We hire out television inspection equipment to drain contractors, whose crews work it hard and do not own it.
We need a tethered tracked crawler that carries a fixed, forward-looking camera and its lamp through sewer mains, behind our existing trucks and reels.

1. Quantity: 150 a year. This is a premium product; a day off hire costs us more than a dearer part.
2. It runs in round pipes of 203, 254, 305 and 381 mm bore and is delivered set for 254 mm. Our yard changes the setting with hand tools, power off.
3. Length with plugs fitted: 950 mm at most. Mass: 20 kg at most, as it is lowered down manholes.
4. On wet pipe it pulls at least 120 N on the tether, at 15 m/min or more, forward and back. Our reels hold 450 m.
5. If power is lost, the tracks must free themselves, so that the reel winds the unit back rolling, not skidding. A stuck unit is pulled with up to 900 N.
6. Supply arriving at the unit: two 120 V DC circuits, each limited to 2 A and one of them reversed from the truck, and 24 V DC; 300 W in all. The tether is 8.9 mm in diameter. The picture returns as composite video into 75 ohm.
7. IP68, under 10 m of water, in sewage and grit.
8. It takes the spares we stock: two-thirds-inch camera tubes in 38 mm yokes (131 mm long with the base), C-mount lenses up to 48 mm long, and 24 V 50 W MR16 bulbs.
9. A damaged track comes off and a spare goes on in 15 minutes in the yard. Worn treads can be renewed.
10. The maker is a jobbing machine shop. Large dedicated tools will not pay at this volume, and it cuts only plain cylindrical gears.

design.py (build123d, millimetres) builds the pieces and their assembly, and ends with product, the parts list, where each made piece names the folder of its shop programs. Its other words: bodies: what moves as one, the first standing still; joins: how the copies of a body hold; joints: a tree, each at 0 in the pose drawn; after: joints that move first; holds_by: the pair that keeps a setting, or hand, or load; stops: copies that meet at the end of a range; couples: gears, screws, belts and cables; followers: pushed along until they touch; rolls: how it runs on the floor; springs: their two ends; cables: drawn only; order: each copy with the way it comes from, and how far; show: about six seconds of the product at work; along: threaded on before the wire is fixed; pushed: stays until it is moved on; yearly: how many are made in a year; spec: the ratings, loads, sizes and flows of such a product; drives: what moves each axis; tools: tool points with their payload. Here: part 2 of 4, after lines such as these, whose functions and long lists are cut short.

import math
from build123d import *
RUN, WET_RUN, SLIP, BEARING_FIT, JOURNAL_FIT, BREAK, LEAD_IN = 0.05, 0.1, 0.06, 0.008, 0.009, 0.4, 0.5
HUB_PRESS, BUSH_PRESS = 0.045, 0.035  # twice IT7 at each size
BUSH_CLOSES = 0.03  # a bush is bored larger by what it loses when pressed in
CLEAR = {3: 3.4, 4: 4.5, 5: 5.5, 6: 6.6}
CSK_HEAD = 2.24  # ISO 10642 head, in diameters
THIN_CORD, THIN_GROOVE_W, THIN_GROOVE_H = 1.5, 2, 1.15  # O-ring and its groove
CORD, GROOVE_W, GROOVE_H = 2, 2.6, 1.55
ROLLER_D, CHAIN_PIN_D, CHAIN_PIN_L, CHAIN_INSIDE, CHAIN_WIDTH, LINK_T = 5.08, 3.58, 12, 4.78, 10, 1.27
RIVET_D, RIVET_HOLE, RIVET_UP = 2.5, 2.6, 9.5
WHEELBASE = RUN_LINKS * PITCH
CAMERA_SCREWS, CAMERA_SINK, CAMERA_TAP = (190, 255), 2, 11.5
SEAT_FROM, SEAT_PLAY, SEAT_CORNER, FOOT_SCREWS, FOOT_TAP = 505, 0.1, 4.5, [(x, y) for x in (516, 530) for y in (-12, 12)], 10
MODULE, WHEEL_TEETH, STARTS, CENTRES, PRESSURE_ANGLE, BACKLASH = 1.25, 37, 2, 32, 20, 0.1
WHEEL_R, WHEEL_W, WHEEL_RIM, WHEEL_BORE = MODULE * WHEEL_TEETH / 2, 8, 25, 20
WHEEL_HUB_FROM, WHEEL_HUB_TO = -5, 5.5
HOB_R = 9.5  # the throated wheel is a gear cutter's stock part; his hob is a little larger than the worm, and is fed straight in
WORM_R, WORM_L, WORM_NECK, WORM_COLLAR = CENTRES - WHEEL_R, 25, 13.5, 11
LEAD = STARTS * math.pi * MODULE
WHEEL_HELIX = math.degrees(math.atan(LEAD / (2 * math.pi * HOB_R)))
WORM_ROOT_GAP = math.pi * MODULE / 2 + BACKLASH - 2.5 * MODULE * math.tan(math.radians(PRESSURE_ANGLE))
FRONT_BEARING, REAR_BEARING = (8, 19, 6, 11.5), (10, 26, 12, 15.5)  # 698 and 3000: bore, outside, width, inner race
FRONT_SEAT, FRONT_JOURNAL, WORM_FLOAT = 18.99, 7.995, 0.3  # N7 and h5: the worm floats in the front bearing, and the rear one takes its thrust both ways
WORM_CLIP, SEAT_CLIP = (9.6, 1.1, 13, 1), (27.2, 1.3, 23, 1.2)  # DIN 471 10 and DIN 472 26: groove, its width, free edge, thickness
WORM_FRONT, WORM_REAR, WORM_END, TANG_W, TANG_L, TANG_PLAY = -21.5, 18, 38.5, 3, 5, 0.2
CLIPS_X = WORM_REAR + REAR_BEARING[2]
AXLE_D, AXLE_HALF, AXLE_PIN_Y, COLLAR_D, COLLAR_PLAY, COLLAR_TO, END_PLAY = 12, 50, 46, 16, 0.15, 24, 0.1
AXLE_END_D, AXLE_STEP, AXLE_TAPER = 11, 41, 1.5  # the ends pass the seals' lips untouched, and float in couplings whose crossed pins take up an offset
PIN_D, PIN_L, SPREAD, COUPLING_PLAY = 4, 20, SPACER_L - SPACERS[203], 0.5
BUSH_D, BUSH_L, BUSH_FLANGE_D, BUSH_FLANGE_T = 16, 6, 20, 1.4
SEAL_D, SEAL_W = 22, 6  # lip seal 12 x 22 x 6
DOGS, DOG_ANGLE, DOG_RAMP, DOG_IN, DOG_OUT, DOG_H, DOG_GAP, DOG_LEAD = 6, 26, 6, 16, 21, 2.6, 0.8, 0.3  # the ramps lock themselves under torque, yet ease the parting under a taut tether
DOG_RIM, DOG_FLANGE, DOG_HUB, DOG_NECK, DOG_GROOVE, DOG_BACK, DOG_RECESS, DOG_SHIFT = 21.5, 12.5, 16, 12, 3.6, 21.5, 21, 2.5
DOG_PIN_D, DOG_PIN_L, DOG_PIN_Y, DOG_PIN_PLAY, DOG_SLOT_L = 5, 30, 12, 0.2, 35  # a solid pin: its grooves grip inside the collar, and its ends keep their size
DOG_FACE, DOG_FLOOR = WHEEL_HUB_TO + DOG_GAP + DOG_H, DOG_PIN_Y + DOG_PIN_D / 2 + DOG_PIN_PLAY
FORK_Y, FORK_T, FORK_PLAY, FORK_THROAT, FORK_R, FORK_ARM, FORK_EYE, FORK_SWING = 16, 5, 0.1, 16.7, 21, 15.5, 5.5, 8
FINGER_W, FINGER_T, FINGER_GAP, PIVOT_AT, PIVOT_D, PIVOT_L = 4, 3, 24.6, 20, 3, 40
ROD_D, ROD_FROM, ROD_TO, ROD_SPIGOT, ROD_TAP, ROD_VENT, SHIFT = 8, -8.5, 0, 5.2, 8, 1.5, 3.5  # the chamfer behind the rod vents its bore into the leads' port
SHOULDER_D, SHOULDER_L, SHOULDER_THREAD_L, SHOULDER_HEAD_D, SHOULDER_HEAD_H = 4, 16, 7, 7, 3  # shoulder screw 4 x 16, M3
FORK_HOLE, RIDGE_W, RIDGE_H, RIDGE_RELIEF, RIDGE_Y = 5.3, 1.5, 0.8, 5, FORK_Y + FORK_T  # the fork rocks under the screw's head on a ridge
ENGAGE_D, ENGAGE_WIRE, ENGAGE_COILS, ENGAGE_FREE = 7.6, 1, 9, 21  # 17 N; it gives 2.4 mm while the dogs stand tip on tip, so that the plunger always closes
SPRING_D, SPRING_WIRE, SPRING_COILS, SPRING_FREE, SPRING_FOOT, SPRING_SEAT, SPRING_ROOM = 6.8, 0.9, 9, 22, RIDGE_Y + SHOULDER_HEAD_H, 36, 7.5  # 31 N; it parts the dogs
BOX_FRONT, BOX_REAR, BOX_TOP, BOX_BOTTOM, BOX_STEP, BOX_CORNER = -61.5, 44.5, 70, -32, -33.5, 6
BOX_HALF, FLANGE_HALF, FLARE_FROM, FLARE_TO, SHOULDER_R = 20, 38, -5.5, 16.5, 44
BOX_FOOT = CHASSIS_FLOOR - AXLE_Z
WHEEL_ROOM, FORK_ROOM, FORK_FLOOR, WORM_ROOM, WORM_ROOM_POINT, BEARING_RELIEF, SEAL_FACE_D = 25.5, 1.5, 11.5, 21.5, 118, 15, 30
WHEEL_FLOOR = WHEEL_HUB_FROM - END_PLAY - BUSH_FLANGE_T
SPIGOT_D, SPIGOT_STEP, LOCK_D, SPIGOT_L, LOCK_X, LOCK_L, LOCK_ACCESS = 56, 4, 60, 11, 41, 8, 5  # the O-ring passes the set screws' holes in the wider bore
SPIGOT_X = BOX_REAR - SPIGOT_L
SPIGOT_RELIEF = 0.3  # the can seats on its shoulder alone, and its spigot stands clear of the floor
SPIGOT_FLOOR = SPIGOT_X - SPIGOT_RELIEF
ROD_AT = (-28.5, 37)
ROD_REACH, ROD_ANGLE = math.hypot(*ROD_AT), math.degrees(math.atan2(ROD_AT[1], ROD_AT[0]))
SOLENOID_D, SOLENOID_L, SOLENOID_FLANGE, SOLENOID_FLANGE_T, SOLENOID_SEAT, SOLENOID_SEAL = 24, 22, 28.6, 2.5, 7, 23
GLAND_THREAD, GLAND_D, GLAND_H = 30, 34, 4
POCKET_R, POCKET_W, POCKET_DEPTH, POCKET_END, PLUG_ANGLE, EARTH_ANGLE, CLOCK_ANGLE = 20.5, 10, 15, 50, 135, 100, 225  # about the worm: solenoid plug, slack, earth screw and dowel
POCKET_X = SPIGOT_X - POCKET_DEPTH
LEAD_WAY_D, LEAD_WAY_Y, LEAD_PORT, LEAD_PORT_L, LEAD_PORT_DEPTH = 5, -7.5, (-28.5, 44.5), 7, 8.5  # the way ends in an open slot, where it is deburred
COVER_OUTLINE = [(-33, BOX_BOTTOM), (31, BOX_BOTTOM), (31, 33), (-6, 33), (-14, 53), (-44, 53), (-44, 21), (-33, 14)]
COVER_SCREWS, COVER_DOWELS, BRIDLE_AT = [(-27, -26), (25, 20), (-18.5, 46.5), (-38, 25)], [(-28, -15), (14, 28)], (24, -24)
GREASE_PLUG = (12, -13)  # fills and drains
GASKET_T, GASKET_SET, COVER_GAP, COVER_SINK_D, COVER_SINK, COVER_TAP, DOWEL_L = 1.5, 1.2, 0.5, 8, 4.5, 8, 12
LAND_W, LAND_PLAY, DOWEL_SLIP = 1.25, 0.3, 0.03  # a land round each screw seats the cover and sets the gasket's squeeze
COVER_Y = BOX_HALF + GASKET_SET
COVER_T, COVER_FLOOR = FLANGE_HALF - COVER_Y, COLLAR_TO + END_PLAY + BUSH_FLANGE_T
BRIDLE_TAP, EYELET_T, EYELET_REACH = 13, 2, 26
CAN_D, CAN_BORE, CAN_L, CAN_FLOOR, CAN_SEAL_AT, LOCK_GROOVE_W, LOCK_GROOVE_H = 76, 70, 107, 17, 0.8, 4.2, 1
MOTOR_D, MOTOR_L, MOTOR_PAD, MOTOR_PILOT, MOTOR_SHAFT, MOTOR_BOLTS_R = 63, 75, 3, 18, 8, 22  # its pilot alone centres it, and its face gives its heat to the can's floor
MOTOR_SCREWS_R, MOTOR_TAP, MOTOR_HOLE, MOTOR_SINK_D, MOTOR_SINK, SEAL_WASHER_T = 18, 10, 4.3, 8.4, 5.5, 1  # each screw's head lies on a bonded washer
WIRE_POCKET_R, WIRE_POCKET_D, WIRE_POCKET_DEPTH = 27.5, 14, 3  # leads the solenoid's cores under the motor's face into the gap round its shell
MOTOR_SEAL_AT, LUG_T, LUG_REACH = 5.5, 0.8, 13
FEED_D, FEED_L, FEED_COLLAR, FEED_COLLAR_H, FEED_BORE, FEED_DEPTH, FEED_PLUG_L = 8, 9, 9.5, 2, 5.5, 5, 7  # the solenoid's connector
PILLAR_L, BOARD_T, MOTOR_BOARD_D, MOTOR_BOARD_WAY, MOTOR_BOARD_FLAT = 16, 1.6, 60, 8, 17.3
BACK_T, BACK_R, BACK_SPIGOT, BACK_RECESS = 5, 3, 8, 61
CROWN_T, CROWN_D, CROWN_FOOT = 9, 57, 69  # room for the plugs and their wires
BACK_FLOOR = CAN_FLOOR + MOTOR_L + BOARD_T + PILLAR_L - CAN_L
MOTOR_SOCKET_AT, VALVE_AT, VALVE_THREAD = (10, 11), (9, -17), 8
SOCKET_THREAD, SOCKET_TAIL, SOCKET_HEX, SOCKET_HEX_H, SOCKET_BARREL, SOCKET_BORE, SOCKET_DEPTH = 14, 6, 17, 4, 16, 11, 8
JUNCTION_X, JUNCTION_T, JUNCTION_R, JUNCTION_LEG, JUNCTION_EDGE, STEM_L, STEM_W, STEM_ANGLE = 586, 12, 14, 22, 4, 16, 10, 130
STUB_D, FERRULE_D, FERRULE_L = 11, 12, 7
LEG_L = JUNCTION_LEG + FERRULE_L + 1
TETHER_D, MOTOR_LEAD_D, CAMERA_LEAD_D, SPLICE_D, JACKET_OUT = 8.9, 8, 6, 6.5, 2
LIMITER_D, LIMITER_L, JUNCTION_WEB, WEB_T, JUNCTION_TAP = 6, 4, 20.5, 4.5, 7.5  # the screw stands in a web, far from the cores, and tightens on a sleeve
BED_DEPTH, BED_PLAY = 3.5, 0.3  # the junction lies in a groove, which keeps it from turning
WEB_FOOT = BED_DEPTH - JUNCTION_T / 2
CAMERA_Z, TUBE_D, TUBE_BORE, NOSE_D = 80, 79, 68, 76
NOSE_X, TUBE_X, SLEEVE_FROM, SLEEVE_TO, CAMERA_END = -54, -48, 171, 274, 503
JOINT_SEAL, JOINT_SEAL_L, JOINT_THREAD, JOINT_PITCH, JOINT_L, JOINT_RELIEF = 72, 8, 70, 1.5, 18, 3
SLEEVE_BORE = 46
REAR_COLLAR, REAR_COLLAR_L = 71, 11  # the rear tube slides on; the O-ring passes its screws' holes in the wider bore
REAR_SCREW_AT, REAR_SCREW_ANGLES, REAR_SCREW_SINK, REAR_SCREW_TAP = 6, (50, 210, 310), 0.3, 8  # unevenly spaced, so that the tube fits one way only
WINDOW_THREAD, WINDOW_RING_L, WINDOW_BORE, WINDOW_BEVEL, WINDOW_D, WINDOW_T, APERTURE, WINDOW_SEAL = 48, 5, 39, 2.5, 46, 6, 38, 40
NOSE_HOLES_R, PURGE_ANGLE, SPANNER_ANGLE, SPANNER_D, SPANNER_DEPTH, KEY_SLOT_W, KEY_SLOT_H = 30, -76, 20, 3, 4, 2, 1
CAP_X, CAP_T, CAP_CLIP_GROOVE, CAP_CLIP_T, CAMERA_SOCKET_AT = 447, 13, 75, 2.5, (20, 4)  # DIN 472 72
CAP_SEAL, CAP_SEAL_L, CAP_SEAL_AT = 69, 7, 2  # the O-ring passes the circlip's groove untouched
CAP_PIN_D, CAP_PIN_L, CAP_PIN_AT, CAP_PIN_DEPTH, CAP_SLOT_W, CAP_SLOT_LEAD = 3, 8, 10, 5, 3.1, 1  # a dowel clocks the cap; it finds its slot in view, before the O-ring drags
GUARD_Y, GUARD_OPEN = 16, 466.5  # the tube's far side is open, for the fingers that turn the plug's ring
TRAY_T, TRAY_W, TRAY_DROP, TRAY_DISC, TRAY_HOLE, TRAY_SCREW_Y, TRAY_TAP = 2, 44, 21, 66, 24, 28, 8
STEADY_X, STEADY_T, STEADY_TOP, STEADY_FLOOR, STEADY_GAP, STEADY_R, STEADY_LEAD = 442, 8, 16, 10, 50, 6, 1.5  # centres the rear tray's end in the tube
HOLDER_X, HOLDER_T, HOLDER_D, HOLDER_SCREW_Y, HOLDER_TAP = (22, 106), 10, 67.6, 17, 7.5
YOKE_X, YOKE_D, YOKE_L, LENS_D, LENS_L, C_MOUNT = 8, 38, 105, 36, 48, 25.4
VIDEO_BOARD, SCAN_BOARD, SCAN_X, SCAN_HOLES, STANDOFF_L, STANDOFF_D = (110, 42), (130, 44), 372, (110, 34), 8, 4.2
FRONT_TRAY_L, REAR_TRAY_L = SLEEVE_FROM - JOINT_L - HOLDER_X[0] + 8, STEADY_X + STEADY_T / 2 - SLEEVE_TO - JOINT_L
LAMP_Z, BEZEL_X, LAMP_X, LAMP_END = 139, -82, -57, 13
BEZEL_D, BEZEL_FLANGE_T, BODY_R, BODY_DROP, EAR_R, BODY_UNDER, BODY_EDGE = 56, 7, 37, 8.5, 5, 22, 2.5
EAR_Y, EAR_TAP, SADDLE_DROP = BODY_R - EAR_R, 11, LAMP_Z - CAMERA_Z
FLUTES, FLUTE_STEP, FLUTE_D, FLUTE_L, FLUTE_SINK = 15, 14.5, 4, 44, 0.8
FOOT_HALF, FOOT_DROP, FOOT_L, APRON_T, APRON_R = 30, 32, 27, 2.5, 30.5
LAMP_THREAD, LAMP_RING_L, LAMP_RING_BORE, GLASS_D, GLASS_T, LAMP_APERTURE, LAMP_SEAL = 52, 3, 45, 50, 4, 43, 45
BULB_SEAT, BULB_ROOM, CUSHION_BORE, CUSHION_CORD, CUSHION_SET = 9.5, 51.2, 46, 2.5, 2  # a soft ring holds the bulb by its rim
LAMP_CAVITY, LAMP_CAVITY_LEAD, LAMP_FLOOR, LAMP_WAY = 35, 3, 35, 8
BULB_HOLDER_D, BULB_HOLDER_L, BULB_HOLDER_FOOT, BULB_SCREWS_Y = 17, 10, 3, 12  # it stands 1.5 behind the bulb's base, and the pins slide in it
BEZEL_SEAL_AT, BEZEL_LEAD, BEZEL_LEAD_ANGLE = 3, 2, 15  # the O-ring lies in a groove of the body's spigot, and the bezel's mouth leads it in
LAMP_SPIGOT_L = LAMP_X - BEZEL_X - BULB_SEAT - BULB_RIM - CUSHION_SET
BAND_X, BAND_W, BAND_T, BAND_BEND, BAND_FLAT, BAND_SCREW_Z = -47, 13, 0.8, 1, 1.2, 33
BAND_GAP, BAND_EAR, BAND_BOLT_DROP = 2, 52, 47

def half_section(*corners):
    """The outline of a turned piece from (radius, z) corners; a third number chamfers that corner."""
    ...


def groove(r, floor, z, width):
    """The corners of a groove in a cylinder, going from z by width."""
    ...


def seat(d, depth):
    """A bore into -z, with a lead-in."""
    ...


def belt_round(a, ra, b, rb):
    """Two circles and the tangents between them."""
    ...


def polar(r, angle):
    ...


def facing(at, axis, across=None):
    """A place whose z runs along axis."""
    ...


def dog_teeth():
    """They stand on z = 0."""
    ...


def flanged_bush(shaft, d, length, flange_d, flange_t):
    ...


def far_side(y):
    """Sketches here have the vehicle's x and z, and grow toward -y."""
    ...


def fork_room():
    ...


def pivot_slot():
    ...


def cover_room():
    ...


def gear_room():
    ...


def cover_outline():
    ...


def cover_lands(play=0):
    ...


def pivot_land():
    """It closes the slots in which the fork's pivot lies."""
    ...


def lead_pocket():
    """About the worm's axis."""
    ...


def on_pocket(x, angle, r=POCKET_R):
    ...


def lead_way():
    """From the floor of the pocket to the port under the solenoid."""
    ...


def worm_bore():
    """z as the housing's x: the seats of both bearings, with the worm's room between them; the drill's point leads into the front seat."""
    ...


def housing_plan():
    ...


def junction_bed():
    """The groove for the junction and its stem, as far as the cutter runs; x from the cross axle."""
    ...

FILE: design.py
def make_gear_housing():
    """The origin is the middle of the cross axle."""
    near, far, rear = (0, -1, 0), (0, 1, 0), (1, 0, 0)
    ledge_x, ledge_z = (v + COVER_GAP for v in COVER_OUTLINE[2])
    with BuildPart() as housing:
        with BuildSketch(Plane.XY.offset(BOX_BOTTOM)):
            add(housing_plan())
        extrude(amount=BOX_TOP - BOX_BOTTOM)
        with BuildSketch(Plane.YZ):  # round shoulders about the motor's axis
            with Locations((0, CENTRES)):
                Circle(SHOULDER_R)
                Rectangle(2 * SHOULDER_R, CENTRES - BOX_BOTTOM, align=(Align.CENTER, Align.MAX))
        extrude(amount=-BOX_FRONT, both=True, mode=Mode.INTERSECT)
        with Locations((BOX_STEP, 0, BOX_FOOT)):  # step for the chassis
            Box(BOX_STEP - BOX_FRONT, 2 * BOX_HALF, BOX_FOOT - BOX_BOTTOM, align=(Align.MAX, Align.CENTER, Align.MAX), mode=Mode.SUBTRACT)
        with BuildSketch(far_side(FLANGE_HALF)):  # face for the cover
            with Locations((ledge_x, ledge_z)):
                RectangleRounded(-2 * BOX_FRONT, -2 * BOX_FRONT, BOX_CORNER + COVER_GAP, align=(Align.MAX, Align.MAX))
        extrude(amount=FLANGE_HALF - BOX_HALF, mode=Mode.SUBTRACT)
        with BuildSketch(far_side(BOX_HALF)):
            add(fork_room())
        extrude(amount=BOX_HALF - FORK_FLOOR, mode=Mode.SUBTRACT)
        with BuildSketch(far_side(BOX_HALF)):
            add(pivot_slot())
        extrude(amount=PIVOT_D + RUN, mode=Mode.SUBTRACT)
        with Locations(facing((0, BOX_HALF, 0), far)):
            Hole(WHEEL_ROOM, BOX_HALF - WHEEL_FLOOR)
        with Locations(facing((0, WHEEL_FLOOR, 0), far)):
            add(seat(BUSH_D, BOX_HALF), mode=Mode.SUBTRACT)
        with Locations(facing((0, -FLANGE_HALF, 0), near)):
            Hole(SEAL_FACE_D / 2, FLANGE_HALF - BOX_HALF)
        with Locations(facing((0, -BOX_HALF, 0), near)):
            add(seat(SEAL_D, SEAL_W), mode=Mode.SUBTRACT)
        with Locations(facing((ROD_AT[0], -BOX_HALF, ROD_AT[1]), near)):
            Hole(GLAND_THREAD / 2, SOLENOID_SEAT - 1.5)
            Hole((GLAND_THREAD - 1) / 2, SOLENOID_SEAT)
        with Locations(facing((ROD_AT[0], FORK_FLOOR, ROD_AT[1]), far)):
            add(seat(ROD_D, 2 * BOX_HALF), mode=Mode.SUBTRACT)
        with Locations(facing((ROD_AT[0], SOLENOID_SEAT - BOX_HALF, ROD_AT[1]), near)):
            CounterSinkHole(ROD_D / 2, ROD_D / 2 + ROD_VENT, SOLENOID_SEAT, 90)
        with Locations(facing((BOX_REAR, 0, CENTRES), rear)):
            add(seat(LOCK_D, SPIGOT_L - SPIGOT_STEP), mode=Mode.SUBTRACT)
        with Locations(facing((SPIGOT_X + SPIGOT_STEP, 0, CENTRES), rear)):
            add(seat(SPIGOT_D, SPIGOT_STEP + SPIGOT_RELIEF), mode=Mode.SUBTRACT)
        revolve(facing((0, 0, CENTRES), rear) * worm_bore(), Axis((0, 0, CENTRES), rear), mode=Mode.SUBTRACT)
        with BuildSketch(Plane.YZ.offset(POCKET_X)):
            with Locations((0, CENTRES)):
                add(lead_pocket())
        extrude(amount=POCKET_DEPTH, mode=Mode.SUBTRACT)
        with Locations(facing(on_pocket(POCKET_X, EARTH_ANGLE), rear)):
            Hole(4 / 2, COVER_TAP)
        with Locations(facing(on_pocket(SPIGOT_FLOOR, CLOCK_ANGLE), rear)):
            add(seat(PIN_D, DOWEL_L / 2), mode=Mode.SUBTRACT)
        with BuildSketch(far_side(SOLENOID_SEAT - BOX_HALF)):
            with Locations(LEAD_PORT):
                SlotCenterToCenter(LEAD_PORT_L, LEAD_WAY_D)
        extrude(amount=-LEAD_PORT_DEPTH, mode=Mode.SUBTRACT)
        start, end = lead_way()
        with Locations(facing(end, start - end)):
            Cylinder(LEAD_WAY_D / 2, (start - end).length + 1, align=(Align.CENTER, Align.CENTER, Align.MIN), mode=Mode.SUBTRACT)
        with Locations(*[facing((x, BOX_HALF, z), far) for x, z in COVER_SCREWS]):
            Hole(4 / 2, COVER_TAP)
        with Locations(*[facing((x, BOX_HALF, z), far) for x, z in COVER_DOWELS]):
            add(seat(PIN_D, DOWEL_L / 2), mode=Mode.SUBTRACT)
        with Locations(facing((BRIDLE_AT[0], BOX_HALF, BRIDLE_AT[1]), far), facing((BRIDLE_AT[0], -FLANGE_HALF, BRIDLE_AT[1]), near)):
            Hole(6 / 2, BRIDLE_TAP)
        with Locations(*[facing((x - WHEELBASE, y, BOX_FOOT), (0, 0, -1)) for x, y in FOOT_SCREWS]):
            Hole(5 / 2, FOOT_TAP)
        with BuildSketch(Plane.XY.offset(BOX_TOP)):
            add(junction_bed())
        extrude(amount=-BED_DEPTH, mode=Mode.SUBTRACT)
        with Locations((JUNCTION_X + JUNCTION_R - WHEELBASE, 0, BOX_TOP)):
            Hole(4 / 2, JUNCTION_TAP)
        with Locations(facing((LOCK_X, 0, CENTRES), (0, 1, 0)), facing((LOCK_X, 0, CENTRES), (0, 0, 1))):  # four set screws
            Hole(4 / 2, FLANGE_HALF)
        with Locations((LOCK_X, 0, BOX_BOTTOM)):
            Hole(LOCK_ACCESS / 2, CENTRES - BOX_BOTTOM - FLANGE_HALF)
    return housing.part


def make_gear_cover():
    """x and y as the vehicle's x and z; z = 0 is the joint face and the outside lies toward -z."""
    with BuildPart() as cover:
        extrude(cover_outline(), -COVER_T)
        extrude(cover_lands(), GASKET_SET)
        extrude(pivot_land(), GASKET_SET)
        with BuildSketch(Plane.XY.offset(COVER_Y - COVER_FLOOR)):
            add(cover_room())
        extrude(amount=COVER_T, mode=Mode.SUBTRACT)
        with Locations((0, 0, COVER_Y - COVER_FLOOR)):
            add(seat(BUSH_D, COVER_T), mode=Mode.SUBTRACT)
        with Locations((*ROD_AT, COVER_Y - COVER_FLOOR)):
            add(seat(SPRING_ROOM, SPRING_SEAT - COVER_FLOOR), mode=Mode.SUBTRACT)
        with Locations(*COVER_DOWELS):
            add(seat(PIN_D + DOWEL_SLIP, DOWEL_L / 2), mode=Mode.SUBTRACT)
        with Locations(BRIDLE_AT):
            Hole(CLEAR[6] / 2)
        with Locations(GREASE_PLUG):
            Hole(6 / 2)
        with Locations(facing((0, 0, -COVER_T), (0, 0, -1))):
            add(seat(SEAL_D, SEAL_W), mode=Mode.SUBTRACT)
        with Locations(*[facing((x, y, -COVER_T), (0, 0, -1)) for x, y in COVER_SCREWS]):
            CounterBoreHole(CLEAR[4] / 2, COVER_SINK_D / 2, COVER_SINK)
    return cover.part


def make_gasket():
    with BuildPart() as gasket:
        with BuildSketch():
            add(cover_outline())
            add(gear_room(), mode=Mode.SUBTRACT)
            add(cover_lands(LAND_PLAY), mode=Mode.SUBTRACT)
            with Locations(*COVER_DOWELS):
                Circle(CLEAR[4] / 2, mode=Mode.SUBTRACT)
        extrude(amount=GASKET_T)
    return gasket.part


def make_axle_bush():
    with BuildPart() as bush:
        revolve(flanged_bush(AXLE_D, BUSH_D + BUSH_PRESS, BUSH_L, BUSH_FLANGE_D, BUSH_FLANGE_T), Axis.Z)
    return bush.part


def axle_blank(stock=0):
    """stock: left on the journals' diameter, for grinding."""
    r, end, collar, taper = (AXLE_D - RUN + stock) / 2, AXLE_END_D / 2, (COLLAR_D - COLLAR_PLAY) / 2, AXLE_STEP + AXLE_TAPER
    return half_section((0, -AXLE_HALF), (end, -AXLE_HALF, 0.6), (end, -taper), (r, -AXLE_STEP), (r, WHEEL_HUB_TO + END_PLAY), (collar, WHEEL_HUB_TO + END_PLAY), (collar, COLLAR_TO, LEAD_IN),
                        (r, COLLAR_TO), (r, AXLE_STEP), (end, taper), (end, AXLE_HALF, 0.6), (0, AXLE_HALF))


def make_cross_axle():
    with BuildPart() as axle:
        revolve(axle_blank(), Axis.Z)
        with Locations(*[facing((0, 0, side * AXLE_PIN_Y), (1, 0, 0)) for side in (1, -1)]):
            Hole(PIN_D / 2)
        with Locations(facing((0, 0, DOG_PIN_Y), (1, 0, 0))):
            Hole(DOG_PIN_D / 2)
    return axle.part


def worm_blank(stock=0):
    """stock: left on the journals' diameter, for grinding."""
    tip, front = WORM_R + MODULE, WORM_FRONT + FRONT_BEARING[2] + WORM_FLOAT
    small, large = (FRONT_JOURNAL + stock) / 2, (REAR_BEARING[0] + JOURNAL_FIT + stock) / 2
    return half_section((0, WORM_FRONT), (small, WORM_FRONT, LEAD_IN + stock / 2), (small, front), (WORM_COLLAR / 2, front), (WORM_COLLAR / 2, -WORM_L / 2), (tip, -WORM_L / 2, 2.5), (tip, WORM_L / 2, 2.5),
                        (WORM_NECK / 2, WORM_L / 2), (WORM_NECK / 2, WORM_REAR), (large, WORM_REAR), *groove(large, WORM_CLIP[0] / 2, CLIPS_X, WORM_CLIP[1]), (large, WORM_END, BREAK + stock / 2), (0, WORM_END))


def make_worm():
    root, over = WORM_R - 1.25 * MODULE, WORM_R + 1.2 * MODULE
    mouth = WORM_ROOT_GAP / 2 + (over - root) * math.tan(math.radians(PRESSURE_ANGLE))
    with BuildPart() as turn:
        with BuildLine() as path:
            Helix(LEAD, LEAD, WORM_R)
        sweep(half_section((root, -WORM_ROOT_GAP / 2), (over, -mouth), (over, mouth), (root, WORM_ROOT_GAP / 2)), path.line, is_frenet=True)
    with BuildPart() as worm:
        revolve(worm_blank(), Axis.Z)
        for start in range(STARTS):
            for lead in range(-2, 2):
                with Locations(Location((0, 0, lead * LEAD), 360 * start / STARTS)):
                    add(turn.part, mode=Mode.SUBTRACT, clean=False)
        with BuildSketch(Plane.XY.offset(WORM_END)):
            Rectangle(WORM_NECK, TANG_W + TANG_PLAY)
        extrude(amount=-TANG_L, mode=Mode.SUBTRACT)
    return worm.part


def hob_rise(z):
    """How much further out the hob cuts, at z from the wheel's middle."""
    return HOB_R - math.sqrt(HOB_R**2 - z**2)


def wheel_gap(z):
    """One tooth space at z from the wheel's middle, between involute flanks."""
    pressure, turn = math.radians(PRESSURE_ANGLE), math.degrees(z * math.tan(math.radians(WHEEL_HELIX)) / WHEEL_R)
    base, root, over = WHEEL_R * math.cos(pressure), WHEEL_R + hob_rise(z) - 1.25 * MODULE, WHEEL_RIM + 0.2
    width = math.pi * MODULE / 2 + BACKLASH - 2 * hob_rise(z) * math.tan(pressure)
    involute = lambda a: math.tan(a) - a
    half = lambda r: math.degrees(width / (2 * WHEEL_R) - involute(pressure) + involute(math.acos(min(base / r, 1))))
    with BuildSketch(Plane.XY.offset(z)) as gap:
        with BuildLine():
            flanks = [ThreePointArc(*[polar(r, turn + side * half(r)) for r in (root, (root + over) / 2, over)]) for side in (1, -1)]
            Line(flanks[0] @ 0, flanks[1] @ 0)
            Line(flanks[0] @ 1, flanks[1] @ 1)
        make_face()
    return gap.sketch


def make_worm_wheel():
    """Rim and tooth spaces curve round the worm, so that it bears on them along a line."""
    with BuildPart() as space:
        loft([wheel_gap(k * (WHEEL_W + 0.4) / 4) for k in range(-2, 3)])
    with BuildPart() as wheel:
        with BuildSketch(Plane.XZ) as section:
            with Locations((WHEEL_BORE / 2, 0)):
                Rectangle(WHEEL_RIM - WHEEL_BORE / 2, WHEEL_W, align=(Align.MIN, Align.CENTER))
            chamfer(section.vertices().group_by(Axis.X)[0], LEAD_IN)
            with Locations((CENTRES, 0)):
                Circle(WORM_R - MODULE, mode=Mode.SUBTRACT)
        revolve(axis=Axis.Z)
        with PolarLocations(0, WHEEL_TEETH, 180 / WHEEL_TEETH):
            add(space.part, mode=Mode.SUBTRACT)
    return wheel.part


def wheel_hub_blank():
    bore, sleeve = (AXLE_D + BUSH_CLOSES) / 2, (WHEEL_BORE + HUB_PRESS) / 2
    return half_section((bore, WHEEL_HUB_FROM, LEAD_IN), (sleeve, WHEEL_HUB_FROM, LEAD_IN), (sleeve, WHEEL_W / 2), (DOG_OUT, WHEEL_W / 2), (DOG_OUT, WHEEL_HUB_TO), (bore, WHEEL_HUB_TO, LEAD_IN))


def make_wheel_hub():
    """Its knurled sleeve is pressed into the worm wheel, and turns loose on the axle."""
    with BuildPart() as hub:
        revolve(wheel_hub_blank(), Axis.Z)
        with Locations((0, 0, WHEEL_HUB_TO)):
            add(dog_teeth())
    return hub.part


def dog_blank():
    """z as the vehicle's y."""
    bore = COLLAR_D / 2
    return half_section((bore, DOG_FLOOR, LEAD_IN), (DOG_RECESS / 2, DOG_FLOOR), (DOG_RECESS / 2, DOG_FACE), (DOG_RIM, DOG_FACE), (DOG_RIM, DOG_FLANGE, BREAK), (DOG_HUB, DOG_FLANGE),
                        *groove(DOG_HUB, DOG_NECK, FORK_Y - FORK_PLAY, DOG_GROOVE), (DOG_HUB, DOG_BACK, BREAK), (bore, DOG_BACK))


def make_clutch_dog():
    with BuildPart() as dog:
        revolve(dog_blank(), Axis.Z)
        with BuildSketch(Plane.XY.offset(DOG_FACE)):  # it slides on the ends of the axle's pin, where the force is small
            SlotOverall(DOG_SLOT_L, DOG_PIN_D + DOG_PIN_PLAY)
        extrude(amount=DOG_FLOOR - DOG_FACE, mode=Mode.SUBTRACT)
        with Locations(Location((0, 0, DOG_FACE), (180, 0, 180 / DOGS))):
            add(dog_teeth())
    return dog.part


def fork_outline():
    with BuildSketch() as outline:
        add(belt_round((0, 0), FORK_ARM, (ROD_REACH, 0), FORK_EYE))
        Circle(FORK_R)
        Circle(FORK_THROAT, mode=Mode.SUBTRACT)
        Rectangle(FINGER_W, FORK_THROAT + FORK_R)
        Rectangle(FINGER_W, FINGER_GAP, mode=Mode.SUBTRACT)
        with Locations((-FINGER_W / 2, 0)):
            Rectangle(FORK_R, 2 * FORK_R, align=(Align.MAX, Align.CENTER), mode=Mode.SUBTRACT)
    return outline.sketch


def make_shift_fork():
    """A rocker: the origin is the axle, and pivot and rod lie along +x."""
    with BuildPart() as fork:
        extrude(fork_outline(), FORK_T)
        with Locations((0, 0, FORK_T)):
            Hole(FORK_THROAT, FORK_T - FINGER_T)
        with Locations((ROD_REACH, 0, FORK_T)):
            Hole(FORK_HOLE / 2)
            with GridLocations(RIDGE_W + RIDGE_RELIEF, 0, 2, 1):
                Box(RIDGE_RELIEF, 2 * FORK_ARM, 2 * RIDGE_H, mode=Mode.SUBTRACT)
        with Locations(facing((PIVOT_AT, 0, FORK_T / 2), (0, 1, 0))):
            Hole((PIVOT_D + RUN) / 2)
    return fork.part


def make_shift_rod():
    """z as the vehicle's y. The plunger pushes it; its screw passes through the fork, which the engaging spring holds against the screw's head."""
    r, end = (ROD_D - RUN) / 2, RIDGE_Y - SHOULDER_L
    with BuildPart() as rod:
        revolve(half_section((0, ROD_FROM), (r, ROD_FROM, BREAK), (r, ROD_TO, 0.2), (ROD_SPIGOT / 2, ROD_TO), (ROD_SPIGOT / 2, end, BREAK), (0, end)), Axis.Z)
        with Locations((0, 0, end)):
            Hole(3 / 2, ROD_TAP)
    return rod.part


def ring(bore, d, width):
    with BuildPart() as part:
        revolve(half_section((bore / 2, 0), (d / 2, 0), (d / 2, width), (bore / 2, width)), Axis.Z)
    return part.part


def make_clutch_spring():
    return ring(SPRING_D - 2 * SPRING_WIRE, SPRING_D, SPRING_SEAT - SPRING_FOOT)


def make_engaging_spring():
    return ring(ENGAGE_D - 2 * ENGAGE_WIRE, ENGAGE_D, FORK_Y - ROD_TO)


def make_solenoid_gland():
    end, bore = SOLENOID_FLANGE_T - SOLENOID_SEAT, (SOLENOID_D + 0.2) / 2
    with BuildPart() as gland:
        revolve(half_section((bore, end), (GLAND_THREAD / 2, end, 0.5), *groove(GLAND_THREAD / 2, GLAND_THREAD / 2 - 0.8, -1.2, 1.5)[:3], (GLAND_D / 2, 0.3, BREAK), (GLAND_D / 2, GLAND_H, 0.8), (bore, GLAND_H, BREAK)), Axis.Z)
    return gland.part


# Motor
def motor_bolts(r=MOTOR_BOLTS_R):
    return [polar(r, 90 * k) for k in range(4)]


def make_motor_can():
    """x and y as the vehicle's y and z; its floor is sealed against the gearbox."""
    spigot, lock, step, seal = (SPIGOT_D - SLIP) / 2, (LOCK_D - 2 * SLIP) / 2, SPIGOT_STEP + 0.2, MOTOR_SEAL_AT + SEAL_W
    with BuildPart() as can:
        revolve(half_section((SEAL_D / 2, 0, LEAD_IN), (spigot, 0, 0.3), *groove(spigot, SPIGOT_D / 2 - THIN_GROOVE_H, CAN_SEAL_AT, THIN_GROOVE_W), (spigot, step), (lock, step, 0.3),
                             *groove(lock, LOCK_D / 2 - LOCK_GROOVE_H, LOCK_X - SPIGOT_X - LOCK_GROOVE_W / 2, LOCK_GROOVE_W), (lock, SPIGOT_L), (CAN_D / 2, SPIGOT_L, BREAK), (CAN_D / 2, CAN_L, 0.3),
                             (CAN_BORE / 2, CAN_L, 0.8), (CAN_BORE / 2, CAN_FLOOR), (MOTOR_PILOT / 2, CAN_FLOOR), (MOTOR_PILOT / 2, seal), (SEAL_D / 2, seal)), Axis.Z)
        with Locations(*[facing((x, y, 0), (0, 0, -1)) for x, y in motor_bolts(MOTOR_SCREWS_R)]):
            CounterBoreHole(MOTOR_HOLE / 2, MOTOR_SINK_D / 2, MOTOR_SINK, CAN_FLOOR)
        with Locations((*polar(WIRE_POCKET_R, PLUG_ANGLE), CAN_FLOOR)):
            Hole(WIRE_POCKET_D / 2, WIRE_POCKET_DEPTH)
        with Locations(facing((*polar(POCKET_R, PLUG_ANGLE), 0), (0, 0, -1))):
            add(seat(FEED_D, CAN_FLOOR), mode=Mode.SUBTRACT)
        with Locations(facing((*polar(POCKET_R, CLOCK_ANGLE), 0), (0, 0, -1))):
            add(seat(PIN_D + DOWEL_SLIP, DOWEL_L / 2 + 1), mode=Mode.SUBTRACT)
    return can.part

def make_back_plate():
    spigot = (CAN_BORE - SLIP) / 2
    with BuildPart() as plate:
        revolve(half_section((0, BACK_FLOOR), (BACK_RECESS / 2, BACK_FLOOR), (BACK_RECESS / 2, -BACK_SPIGOT), (spigot, -BACK_SPIGOT, 0.8), *groove(spigot, CAN_BORE / 2 - GROOVE_H, -5.5, GROOVE_W),
                             (spigot, 0), (CAN_D / 2, 0, 0.3), (CAN_D / 2, BACK_T), (0, BACK_T)), Axis.Z)
        fillet(plate.edges().group_by(Axis.Z)[-1], BACK_R)
        revolve(half_section((0, BACK_T), (CROWN_FOOT / 2, BACK_T), (CROWN_D / 2, CROWN_T), (0, CROWN_T)), Axis.Z)
        with Locations(*motor_bolts()[::2]):
            Hole(CLEAR[4] / 2)
        with Locations(MOTOR_SOCKET_AT):
            Hole(SOCKET_THREAD / 2)
        with Locations(VALVE_AT):
            Hole(VALVE_THREAD / 2)
    return plate.part


def make_motor_board():
    with BuildPart() as board:
        with BuildSketch():
            Circle(MOTOR_BOARD_D / 2)
            Circle(MOTOR_BOARD_WAY / 2, mode=Mode.SUBTRACT)
            with Locations((0, -MOTOR_BOARD_FLAT)):  # bares the motor's pad for the earth lug
                Rectangle(MOTOR_BOARD_D, MOTOR_BOARD_D, align=(Align.CENTER, Align.MAX), mode=Mode.SUBTRACT)
            with Locations(*motor_bolts()[::2]):
                Circle(4.3 / 2, mode=Mode.SUBTRACT)
        extrude(amount=BOARD_T)
    return board.part


def make_splice():
    """The ends of tether, motor lead and camera lead, and their spliced cores, which lie in the junction's mould."""
    with BuildPart() as splice:
        with BuildSketch(Plane.YZ.offset(JUNCTION_R)):
            with Locations((JUNCTION_R, 0)):
                Circle(SPLICE_D / 2)
        revolve(axis=Axis((JUNCTION_R, 0, 0), (0, 0, 1)), revolution_arc=180)
        with BuildSketch(Plane.YZ.offset(JUNCTION_R)):
            for side, d in ((-1, TETHER_D), (1, MOTOR_LEAD_D)):
                with Locations((side * JUNCTION_R, 0)):
                    Circle(d / 2)
        extrude(amount=LEG_L + JACKET_OUT - JUNCTION_R)
        with Locations(facing((0, 0, 0), (*polar(1, STEM_ANGLE), 0))):
            Cylinder(CAMERA_LEAD_D / 2, STEM_L + JACKET_OUT, align=(Align.CENTER, Align.CENTER, Align.MIN))
    return splice.part


def junction_body():
    """z from its middle plane."""
    with BuildPart() as junction:
        with BuildSketch():
            with Locations((JUNCTION_R, 0)):
                SlotCenterPoint((JUNCTION_LEG, 0), (0, 0), 2 * JUNCTION_R + JUNCTION_T)
                SlotCenterPoint((JUNCTION_LEG, 0), (0, 0), 2 * JUNCTION_R - JUNCTION_T, mode=Mode.SUBTRACT)
            with Locations((JUNCTION_LEG, 0)):
                Rectangle(4 * JUNCTION_LEG, 4 * JUNCTION_R, align=(Align.MIN, Align.CENTER), mode=Mode.SUBTRACT)
            stem = Vector(*polar(STEM_L - STEM_W / 2, STEM_ANGLE))
            SlotCenterPoint(stem / 2, stem, STEM_W)
        extrude(amount=JUNCTION_T / 2, both=True)
        rims = junction.edges().filter_by(Plane.XY).filter_by(lambda edge: edge.center().X < JUNCTION_LEG - 0.1)
        fillet(rims, JUNCTION_EDGE)
        with BuildSketch(Plane.YZ.offset(JUNCTION_LEG)):
            with Locations((-JUNCTION_R, 0), (JUNCTION_R, 0)):
                Circle(STUB_D / 2)
        extrude(amount=LEG_L - JUNCTION_LEG)
        with BuildSketch(Plane.XY.offset(WEB_FOOT)):
            with Locations((JUNCTION_R, 0)):
                SlotCenterPoint((JUNCTION_LEG, 0), (0, 0), 2 * JUNCTION_R)
                Circle(LIMITER_D / 2, mode=Mode.SUBTRACT)
            with Locations((JUNCTION_WEB, 0)):
                Rectangle(4 * JUNCTION_LEG, 4 * JUNCTION_R, align=(Align.MIN, Align.CENTER), mode=Mode.SUBTRACT)
        extrude(amount=WEB_T)
    return junction.part


def make_junction():
    with BuildPart() as junction:
        add(junction_body())
        add(make_splice(), mode=Mode.SUBTRACT)
    return junction.part


def make_ferrule():
    with BuildPart() as ferrule:
        revolve(half_section((STUB_D / 2, 0), (FERRULE_D / 2, 0), (FERRULE_D / 2, FERRULE_L), (STUB_D / 2, FERRULE_L)), Axis.Z)
    return ferrule.part


# Camera: z rearward, x and y as the vehicle's y and z
def male_joint(z, way):
    """From a shoulder outward: O-ring land, relief and M70 x 1.5 thread."""
    land, thread = (JOINT_SEAL - SLIP) / 2, JOINT_THREAD / 2
    corners = [(land, 0), *groove(land, JOINT_SEAL / 2 - GROOVE_H, 2.5, GROOVE_W), (land, JOINT_SEAL_L - 0.5), (thread - 1.1, JOINT_SEAL_L - 0.5),
               (thread - 1.1, JOINT_SEAL_L - 0.5 + JOINT_RELIEF), (thread, JOINT_SEAL_L - 0.5 + JOINT_RELIEF), (thread, JOINT_L, 1)]
    return [(r, z + way * along, *rest) for r, along, *rest in corners]


def female_joint(z, way):
    """From a tube's mouth inward: seal bore, M70 x 1.5 thread and relief."""
    thread = JOINT_THREAD / 2
    corners = [(JOINT_SEAL / 2, 0, 0.8), (JOINT_SEAL / 2, JOINT_SEAL_L), (thread, JOINT_SEAL_L), *groove(thread, thread + 0.2, JOINT_L, JOINT_RELIEF)[:3], (TUBE_BORE / 2, JOINT_L + JOINT_RELIEF)]
    return [(r, z + way * along, *rest) for r, along, *rest in corners]


def glass_seat(thread, ring_l, glass_d, glass_t, aperture):
    """From the aperture forward: the flat on which the glass seats, a relief and the ring's 1 mm thread."""
    floor = ring_l + glass_t
    return (aperture / 2, floor), (glass_d / 2, floor), (glass_d / 2, ring_l + 2), (thread / 2 + 0.2, ring_l + 2), (thread / 2 + 0.2, ring_l), (thread / 2, ring_l), (thread / 2, 0)


def seal_groove(bore, z):
    r = (bore + THIN_CORD) / 2
    return half_section(*groove(r - THIN_GROOVE_W / 2, r + THIN_GROOVE_W / 2, z, THIN_GROOVE_H))


def make_nose_cap():
    flange = TUBE_X - NOSE_X
    with BuildPart() as cap:
        revolve(half_section((NOSE_D / 2, 0, 0.8), (NOSE_D / 2, flange), *male_joint(flange, 1), (APERTURE / 2, flange + JOINT_L), *glass_seat(WINDOW_THREAD, WINDOW_RING_L, WINDOW_D, WINDOW_T, APERTURE)), Axis.Z)
        revolve(seal_groove(WINDOW_SEAL, WINDOW_RING_L + WINDOW_T), Axis.Z, mode=Mode.SUBTRACT)
        with PolarLocations(NOSE_HOLES_R, 2, SPANNER_ANGLE):
            Hole(SPANNER_D / 2, SPANNER_DEPTH)
        with Locations(polar(NOSE_HOLES_R, PURGE_ANGLE)):
            Hole(3 / 2, TRAY_TAP)
            Hole(2.5 / 2)
    return cap.part


def glass_ring(thread, length, bore, bevel):
    with BuildPart() as part:
        revolve(half_section((bore / 2, 0, bevel), (thread / 2, 0), (thread / 2, length, 0.5), (bore / 2, length)), Axis.Z)
        Box(thread + 2, KEY_SLOT_W, 2 * KEY_SLOT_H, mode=Mode.SUBTRACT)
    return part.part


def make_window_ring():
    return glass_ring(WINDOW_THREAD, WINDOW_RING_L, WINDOW_BORE, WINDOW_BEVEL)


def make_front_tube():
    length = SLEEVE_FROM - TUBE_X
    with BuildPart() as tube:
        revolve(half_section((TUBE_D / 2, 0, BREAK), (TUBE_D / 2, length, 0.2), *female_joint(length, -1), *female_joint(0, 1)[::-1]), Axis.Z)
    return tube.part


def rear_screws(z):
    """On the tube's skin, round the shoulder at z."""
    return [facing((*polar(TUBE_D / 2, angle), z + REAR_SCREW_AT), (*polar(1, angle), 0)) for angle in REAR_SCREW_ANGLES]


def make_camera_sleeve():
    """A thread for the front tube, and a plain spigot for the rear one."""
    length, collar, land = SLEEVE_TO - SLEEVE_FROM, (REAR_COLLAR - 2 * SLIP) / 2, (CAP_SEAL - SLIP) / 2
    step, end = length + REAR_COLLAR_L, length + JOINT_L
    with BuildPart() as sleeve:
        revolve(half_section((SLEEVE_BORE / 2, -JOINT_L), *male_joint(0, -1)[::-1], (TUBE_D / 2, 0, 0.2), (TUBE_D / 2, length, 0.2), (collar, length), (collar, step, BREAK), (land, step),
                             *groove(land, CAP_SEAL / 2 - GROOVE_H, end - CAP_SEAL_AT - GROOVE_W, GROOVE_W), (land, end, 0.6), (SLEEVE_BORE / 2, end)), Axis.Z)
        with Locations(*[(x, 0, z) for x in (-TRAY_SCREW_Y, TRAY_SCREW_Y) for z in (-JOINT_L, end)]):
            Hole(3 / 2, TRAY_TAP)
        with Locations(*[facing((0, -TUBE_D / 2, x - SLEEVE_FROM), (0, -1, 0)) for x in CAMERA_SCREWS]):
            Hole(6 / 2, CAMERA_TAP)
        with Locations(*rear_screws(length)):
            Hole(4 / 2, TUBE_D / 2 - collar + REAR_SCREW_TAP)
    return sleeve.part


def cap_slot():
    """Seen from the far side: x from the middle of the cap's dowel toward the tube's opening."""
    mouth, half = GUARD_OPEN - CAP_X - CAP_PIN_AT, CAP_SLOT_W / 2
    with BuildSketch() as slot:
        SlotCenterPoint((mouth / 2, 0), (-LEAD_IN, 0), CAP_SLOT_W)
        flare = [(mouth - CAP_SLOT_LEAD, half), (mouth + CAP_SLOT_LEAD, half + 2 * CAP_SLOT_LEAD), (mouth + 2 * CAP_SLOT_W, half + 2 * CAP_SLOT_LEAD)]
        Polygon(*[(x, -y) for x, y in flare], *flare[::-1], align=None)
    return slot.sketch


def make_rear_tube():
    """Its end reaches past the cap and guards the plug."""
    length, cap, step = CAMERA_END - SLEEVE_TO, CAP_X - SLEEVE_TO, REAR_COLLAR_L
    with BuildPart() as tube:
        revolve(half_section((TUBE_D / 2, 0, 0.2), (TUBE_D / 2, length, 1.5), (JOINT_SEAL / 2, length, 0.8), *groove(JOINT_SEAL / 2, CAP_CLIP_GROOVE / 2, cap + CAP_T + CAP_CLIP_T + 0.15, -CAP_CLIP_T - 0.15),
                             (JOINT_SEAL / 2, cap + CAP_SEAL_L), (CAP_SEAL / 2, cap + CAP_SEAL_L, 0.7), (CAP_SEAL / 2, cap - 1), (TUBE_BORE / 2, cap - 1),
                             (TUBE_BORE / 2, JOINT_L + 1), (CAP_SEAL / 2, JOINT_L + 1), (CAP_SEAL / 2, step + 1.5), (REAR_COLLAR / 2, step), (REAR_COLLAR / 2, 0, 0.8)), Axis.Z)
        with Locations((GUARD_Y, 0, GUARD_OPEN - SLEEVE_TO)):
            Box(TUBE_D, TUBE_D, length, align=(Align.MIN, Align.CENTER, Align.MIN), mode=Mode.SUBTRACT)
        with BuildSketch(Plane((GUARD_Y, 0, cap + CAP_PIN_AT), x_dir=(0, 0, 1), z_dir=(1, 0, 0))):
            add(cap_slot())
        extrude(amount=TUBE_D / 2, mode=Mode.SUBTRACT)
        with Locations(*rear_screws(0)):
            CounterSinkHole(CLEAR[4] / 2, 4 * CSK_HEAD / 2 + REAR_SCREW_SINK, TUBE_D / 4, 90)
    return tube.part


def make_rear_cap():
    land, flange = (CAP_SEAL - SLIP) / 2, (JOINT_SEAL - 2 * SLIP) / 2
    with BuildPart() as cap:
        revolve(half_section((0, 0), (land, 0, 0.6), *groove(land, CAP_SEAL / 2 - GROOVE_H, CAP_SEAL_AT, GROOVE_W), (land, CAP_SEAL_L), (flange, CAP_SEAL_L), (flange, CAP_T, 0.3), (0, CAP_T)), Axis.Z)
        with Locations(CAMERA_SOCKET_AT):
            Hole(SOCKET_THREAD / 2)
        with Locations(facing((flange, 0, CAP_PIN_AT), (1, 0, 0))):
            add(seat(CAP_PIN_D, CAP_PIN_DEPTH), mode=Mode.SUBTRACT)
    return cap.part


def tray_holes(front):
    """Along the tray from the sleeve, and across."""
    if front:
        return [(SLEEVE_FROM - JOINT_L - x, side * HOLDER_SCREW_Y) for x in HOLDER_X for side in (1, -1)]
    return [(SCAN_X - SLEEVE_TO - JOINT_L + end * SCAN_HOLES[0] / 2, side * SCAN_HOLES[1] / 2) for end in (1, -1) for side in (1, -1)]


def steady_holes():
    return [(STEADY_X - SLEEVE_TO - JOINT_L, side * HOLDER_SCREW_Y) for side in (1, -1)]


def tray_flange():
    """Seen along the tray: the disc that is screwed to the sleeve."""
    with BuildSketch() as flange:
        Circle(TRAY_DISC / 2)
        Rectangle(TRAY_DISC, TRAY_DISC, mode=Mode.INTERSECT)
        with Locations((0, -TRAY_HOLE / 2)):
            Rectangle(TRAY_DISC, TRAY_DISC, align=(Align.CENTER, Align.MAX), mode=Mode.SUBTRACT)
            Rectangle(TRAY_W, TRAY_DROP - TRAY_T - TRAY_HOLE / 2, align=(Align.CENTER, Align.MAX))
        Circle(TRAY_HOLE / 2, mode=Mode.SUBTRACT)
        with Locations((-TRAY_SCREW_Y, 0), (TRAY_SCREW_Y, 0)):
            Circle(CLEAR[3] / 2, mode=Mode.SUBTRACT)
    return flange.sketch


def tray_floor(front):
    length = FRONT_TRAY_L if front else REAR_TRAY_L
    with BuildSketch() as floor:
        with Locations((2 * TRAY_T, 0)):
            Rectangle(length - 2 * TRAY_T, TRAY_W, align=(Align.MIN, Align.CENTER))
        fillet(floor.vertices().group_by(Axis.X)[-1], 3)
        if not front:
            with Locations(*steady_holes()):
                Circle(CLEAR[3] / 2, mode=Mode.SUBTRACT)
        with Locations(*tray_holes(front)):
            Circle((CLEAR[3] if front else STANDOFF_D) / 2, mode=Mode.SUBTRACT)
    return floor.sketch


def tray(front):
    """x away from the sleeve's face, z up from the camera's axis."""
    with BuildPart() as part:
        with BuildSketch(Plane.XY.offset(-TRAY_DROP - TRAY_T)):
            add(tray_floor(front))
        extrude(amount=TRAY_T)
        with BuildSketch(Plane.YZ):
            add(tray_flange())
        extrude(amount=TRAY_T)
        with BuildSketch(Plane.XZ):
            with Locations((2 * TRAY_T, TRAY_T - TRAY_DROP)):
                Circle(2 * TRAY_T)
                Circle(TRAY_T, mode=Mode.SUBTRACT)
                Rectangle(2 * TRAY_T, 2 * TRAY_T, align=(Align.MAX, Align.MAX), mode=Mode.INTERSECT)
        extrude(amount=TRAY_W / 2, both=True)
    return part.part


def make_front_tray():
    return tray(True)


def make_rear_tray():
    return tray(False)


def make_yoke_holder():
    with BuildPart() as holder:
        with BuildSketch():
            Circle(HOLDER_D / 2)
            Rectangle(HOLDER_D + 2, 2 * TRAY_DROP, mode=Mode.INTERSECT)
            Circle(YOKE_D / 2, mode=Mode.SUBTRACT)
        extrude(amount=HOLDER_T / 2, both=True)
        with Locations(*[facing((x, side * TRAY_DROP, 0), (0, side, 0)) for x in (-HOLDER_SCREW_Y, HOLDER_SCREW_Y) for side in (1, -1)]):
            Hole(3 / 2, HOLDER_TAP)
        with Locations(facing((HOLDER_D / 2, 0, 0), (1, 0, 0))):  # set screw that locks the focus
            Hole(4 / 2, HOLDER_D / 2)
    return holder.part


def make_tray_steady():
    """The tube slides on over its chamfer, and the socket's wires pass between its horns."""
    with BuildPart() as steady:
        revolve(half_section((0, -STEADY_T / 2), (HOLDER_D / 2, -STEADY_T / 2), (HOLDER_D / 2, STEADY_T / 2, STEADY_LEAD), (0, STEADY_T / 2)), Axis.Z)
        with BuildSketch():
            with Locations((0, -TRAY_DROP)):
                Rectangle(HOLDER_D + 2, TRAY_DROP + STEADY_TOP, align=(Align.CENTER, Align.MIN))
            with Locations((0, STEADY_FLOOR - TRAY_DROP)):
                RectangleRounded(STEADY_GAP, HOLDER_D, STEADY_R, align=(Align.CENTER, Align.MIN), mode=Mode.SUBTRACT)
        extrude(amount=STEADY_T, both=True, mode=Mode.INTERSECT)
        with Locations(*[facing((x, -TRAY_DROP, 0), (0, -1, 0)) for x in (-HOLDER_SCREW_Y, HOLDER_SCREW_Y)]):
            Hole(3 / 2, HOLDER_TAP)
    return steady.part


def board_holes(size):
    return [(end * size[0] / 2, side * size[1] / 2) for end in (1, -1) for side in (1, -1)]


def bare_board(size, holes):
    with BuildPart() as board:
        with BuildSketch():
            RectangleRounded(*size, 2)
            with Locations(*board_holes(holes)):
                Circle(3.2 / 2, mode=Mode.SUBTRACT)
        extrude(amount=BOARD_T)
    return board.part


VIDEO_X, VIDEO_HOLES = sum(HOLDER_X) / 2, (HOLDER_X[1] - HOLDER_X[0], 2 * HOLDER_SCREW_Y)


def make_video_board():
    return bare_board(VIDEO_BOARD, VIDEO_HOLES)


def make_scan_board():
    return bare_board(SCAN_BOARD, SCAN_HOLES)


# Lamp: z rearward, x and y as the vehicle's y and z
def bezel_flange():
    with BuildSketch() as flange:
        with Locations((0, -BODY_DROP)):
            Circle(BODY_R)
            Rectangle(2 * BODY_R + 2, BODY_R + 1, align=(Align.CENTER, Align.MIN), mode=Mode.INTERSECT)
        for side in (1, -1):
            add(belt_round((0, 0), BEZEL_D / 2, (side * EAR_Y, -BODY_DROP), EAR_R))
    return flange.sketch


def make_lamp_bezel():
    length, mouth = LAMP_X - BEZEL_X, BULB_ROOM / 2 + BEZEL_LEAD * math.tan(math.radians(BEZEL_LEAD_ANGLE))
    with BuildPart() as bezel:
        with BuildSketch(Plane.XY.offset(length - BEZEL_FLANGE_T)):
            add(bezel_flange())
            Circle(BEZEL_D / 2 - 0.5, mode=Mode.SUBTRACT)
            with Locations((-EAR_Y, -BODY_DROP), (EAR_Y, -BODY_DROP)):
                Circle(CLEAR[4] / 2, mode=Mode.SUBTRACT)
        extrude(amount=BEZEL_FLANGE_T)
        revolve(half_section((BEZEL_D / 2, 0, 0.6), (BEZEL_D / 2, length), (mouth, length), (BULB_ROOM / 2, length - BEZEL_LEAD), (BULB_ROOM / 2, BULB_SEAT),
                             (LAMP_APERTURE / 2, BULB_SEAT), *glass_seat(LAMP_THREAD, LAMP_RING_L, GLASS_D, GLASS_T, LAMP_APERTURE)), Axis.Z)
        revolve(seal_groove(LAMP_SEAL, LAMP_RING_L + GLASS_T), Axis.Z, mode=Mode.SUBTRACT)
    return bezel.part


def make_lamp_ring():
    return glass_ring(LAMP_THREAD, LAMP_RING_L, LAMP_RING_BORE, 0.8)


def lamp_outline():
    with BuildSketch() as outline:
        with Locations((0, -BODY_DROP)):
            Circle(BODY_R)
        with Locations((0, -BODY_UNDER)):
            Rectangle(2 * BODY_R, BODY_R, align=(Align.CENTER, Align.MAX), mode=Mode.SUBTRACT)
    return outline.sketch


def flute_places():
    return [tuple(Vector(*polar(BODY_R - FLUTE_SINK, 90 + FLUTE_STEP * (k - FLUTES // 2))) - Vector(0, BODY_DROP))[:2] for k in range(FLUTES)]


def make_lamp_body():
    length = LAMP_END - LAMP_X
    with BuildPart() as body:
        extrude(lamp_outline(), length)
        chamfer(body.edges().group_by(Axis.Z)[-1].filter_by(GeomType.CIRCLE), BODY_EDGE)
        with BuildSketch():
            with Locations((0, -FOOT_DROP)):
                Rectangle(2 * FOOT_HALF, FOOT_DROP - BODY_UNDER, align=(Align.CENTER, Align.MIN))
            with Locations((0, -SADDLE_DROP)):
                Circle(APRON_R, mode=Mode.SUBTRACT)
        extrude(amount=FOOT_L)
        with BuildSketch(Plane.XY.offset(APRON_T)):
            with Locations((0, -SADDLE_DROP)):
                Circle(TUBE_D / 2)
        extrude(amount=length, mode=Mode.SUBTRACT)
        with BuildSketch(Plane.XY.offset(length)):
            with Locations(*flute_places()):
                Circle(FLUTE_D / 2)
        extrude(amount=-FLUTE_L, mode=Mode.SUBTRACT)
        spigot = (BULB_ROOM - 2 * SLIP) / 2
        revolve(half_section((0, -LAMP_SPIGOT_L), (spigot, -LAMP_SPIGOT_L, 0.5), *groove(spigot, BULB_ROOM / 2 - THIN_GROOVE_H, -BEZEL_SEAL_AT - THIN_GROOVE_W, THIN_GROOVE_W), (spigot, 0), (0, 0)), Axis.Z)
        revolve(half_section((0, -LAMP_SPIGOT_L), (CUSHION_BORE / 2, -LAMP_SPIGOT_L), (CUSHION_BORE / 2, -1), (LAMP_CAVITY / 2, -1, LAMP_CAVITY_LEAD), (LAMP_CAVITY / 2, LAMP_FLOOR), (0, LAMP_FLOOR)), Axis.Z, mode=Mode.SUBTRACT)
        Hole(LAMP_WAY / 2)
        with Locations((0, 0, length)):
            Hole(SOCKET_THREAD / 2, SOCKET_TAIL + 2)
        with Locations((-EAR_Y, -BODY_DROP), (EAR_Y, -BODY_DROP)):
            Hole(4 / 2, EAR_TAP)
        with Locations((-BULB_SCREWS_Y, 0, LAMP_FLOOR), (BULB_SCREWS_Y, 0, LAMP_FLOOR)):
            Hole(3 / 2, HOLDER_TAP)
        with Locations(facing((0, BAND_SCREW_Z - SADDLE_DROP, BAND_X + BAND_W / 2 - LAMP_X), (1, 0, 0))):
            Hole(3 / 2, FOOT_HALF)
    return body.part


def band_bends():
    """For the tab and for the ear: the angle at which a band leaves the tube, and the centre of the bend that follows."""
    reach, bends = Vector(TUBE_D / 2 + BAND_T + BAND_BEND, BAND_FLAT), []
    for way, x in ((1, FOOT_HALF), (-1, BAND_GAP)):
        angle = math.degrees(math.acos((x + BAND_T + BAND_BEND) / reach.length) - math.atan2(reach.Y, reach.X))
        bends.append((way * angle, Vector(reach.X, way * reach.Y).rotate(Axis.Z, way * angle)))
    return bends


BAND_ENDS = SADDLE_DROP - BODY_UNDER - 0.2, -BAND_EAR


def make_lamp_band():
    """One of two halves, about the camera's axis."""
    with BuildPart() as band:
        with BuildSketch():
            with BuildLine():
                for t in (0, BAND_T):
                    r, bend = TUBE_D / 2 + t, BAND_BEND + BAND_T - t
                    ThreePointArc(polar(r, band_bends()[0][0]), (r, 0), polar(r, band_bends()[1][0]))
                    for (angle, knee), end, way in zip(band_bends(), BAND_ENDS, (1, -1)):
                        flat = Line(polar(r, angle), knee - Vector(*polar(bend, angle)))
                        RadiusArc(flat @ 1, (knee.X - bend, knee.Y), way * bend)
                        Line((knee.X - bend, knee.Y), (knee.X - bend, end))
                for (angle, knee), end in zip(band_bends(), BAND_ENDS):
                    Line((knee.X - BAND_BEND, end), (knee.X - BAND_BEND - BAND_T, end))
            make_face()
        extrude(amount=BAND_W / 2, both=True)
        with Locations(facing((FOOT_HALF, BAND_SCREW_Z, 0), (1, 0, 0))):
            Hole(CLEAR[3] / 2, 2 * BAND_T)
        with Locations(facing((BAND_GAP, -BAND_BOLT_DROP, 0), (1, 0, 0))):
            Hole(CLEAR[4] / 2, 2 * BAND_T)
    return band.part


# Bought parts; all screws, studs and threaded rings go in with medium thread locker, but for those that are set or sealed in service
def screw(head, d, length, key):
    with BuildPart() as part:
        revolve(half_section((0, -length), (d / 2, -length, 0.12 * d), *head, (0, head[-1][1])), Axis.Z)
        with BuildSketch(Plane.XY.offset(head[-1][1])):
            RegularPolygon(key / 2, 6, major_radius=False)
        extrude(amount=-0.4 * d, mode=Mode.SUBTRACT)
    return part.part


def cap_screw(d, length):
    r = {3: 5.5, 4: 7, 5: 8.5, 6: 10}[d] / 2
    return screw([(d / 2, 0), (r, 0), (r, d, 0.1 * d)], d, length, {3: 2.5, 4: 3, 5: 4, 6: 5}[d])


def button_screw(d, length):
    r, h = {3: 5.7, 4: 7.6, 5: 9.5, 6: 10.5}[d] / 2, 0.55 * d
    return screw([(d / 2, 0), (r, 0), (r, 0.15 * h), (0.8 * r, 0.65 * h), (0.45 * r, h)], d, length, {3: 2, 4: 2.5, 5: 3, 6: 4}[d])


def countersunk_screw(d, length):
    r = CSK_HEAD * d / 2
    return screw([(d / 2, d / 2 - r), (r, 0)], d, length, {3: 2, 4: 2.5}[d])


def set_screw(d, length):
    return screw([(d / 2, 0)], d, length, d / 2)


def make_shoulder_screw():
    shoulder, head = SHOULDER_D / 2, SHOULDER_HEAD_D / 2
    return screw([(3 / 2, -SHOULDER_L), (shoulder, -SHOULDER_L), (shoulder, 0), (head, 0), (head, SHOULDER_HEAD_H, 0.2)], 3, SHOULDER_L + SHOULDER_THREAD_L, 2)


def nut(d, flats, height):
    with BuildPart() as part:
        with BuildSketch():
            RegularPolygon(flats / 2, 6, major_radius=False)
            Circle(d / 2, mode=Mode.SUBTRACT)
        extrude(amount=height)
    return part.part


def pin(d, length):
    with BuildPart() as part:
        revolve(half_section((0, 0), (d / 2, 0, 0.1 * d), (d / 2, length, 0.1 * d), (0, length)), Axis.Z)
    return part.part


def o_ring(bore, cord):
    with BuildPart() as part:
        Torus((bore + cord) / 2, cord / 2)
    return part.part


def circlip(bore, d, width):
    with BuildPart() as part:
        add(ring(bore, d, width))
        Box(d, 0.15 * d, 4 * width, align=(Align.MIN, Align.CENTER, Align.CENTER), mode=Mode.SUBTRACT)
    return part.part


def bearing_rings(bore, d, width, race):
    return ring(bore, race, width), ring(race + 0.2, d, width)


def make_rivet():
    """As set; the blank's shank is 14 long."""
    head, rise = 1.75 * RIVET_D / 2, 0.6 * RIVET_D
    with BuildPart() as rivet:
        revolve(half_section((0, rise), (head / 2, 0.8 * rise), (head, 0), *groove(head, RIVET_D / 2, 0, -CHAIN_WIDTH)[1:], (head / 2, -CHAIN_WIDTH - 0.8 * rise), (0, -CHAIN_WIDTH - rise)), Axis.Z)
    return rivet.part


def make_motor():
    """z rearward from its mounting face."""
    pilot = (MOTOR_PILOT - RUN) / 2
    with BuildPart() as motor:
        revolve(half_section((MOTOR_SHAFT / 2, -3), (pilot, -3, BREAK), (pilot, 0), (MOTOR_D / 2, 0, 1), (MOTOR_D / 2, MOTOR_L - MOTOR_PAD, 1), (0, MOTOR_L - MOTOR_PAD),
                             (0, 68), (MOTOR_SHAFT / 2, 68), *groove(MOTOR_SHAFT / 2, 20.5, 62.2, -50.4)), Axis.Z)
        with BuildSketch(Plane.XY.offset(MOTOR_L - MOTOR_PAD)):
            with Locations(*motor_bolts()):
                Circle(4)
        extrude(amount=MOTOR_PAD)
        with Locations(*motor_bolts(MOTOR_SCREWS_R), *[(x, y, MOTOR_L) for x, y in motor_bolts()]):
            Hole(4 / 2, MOTOR_TAP)
    return motor.part
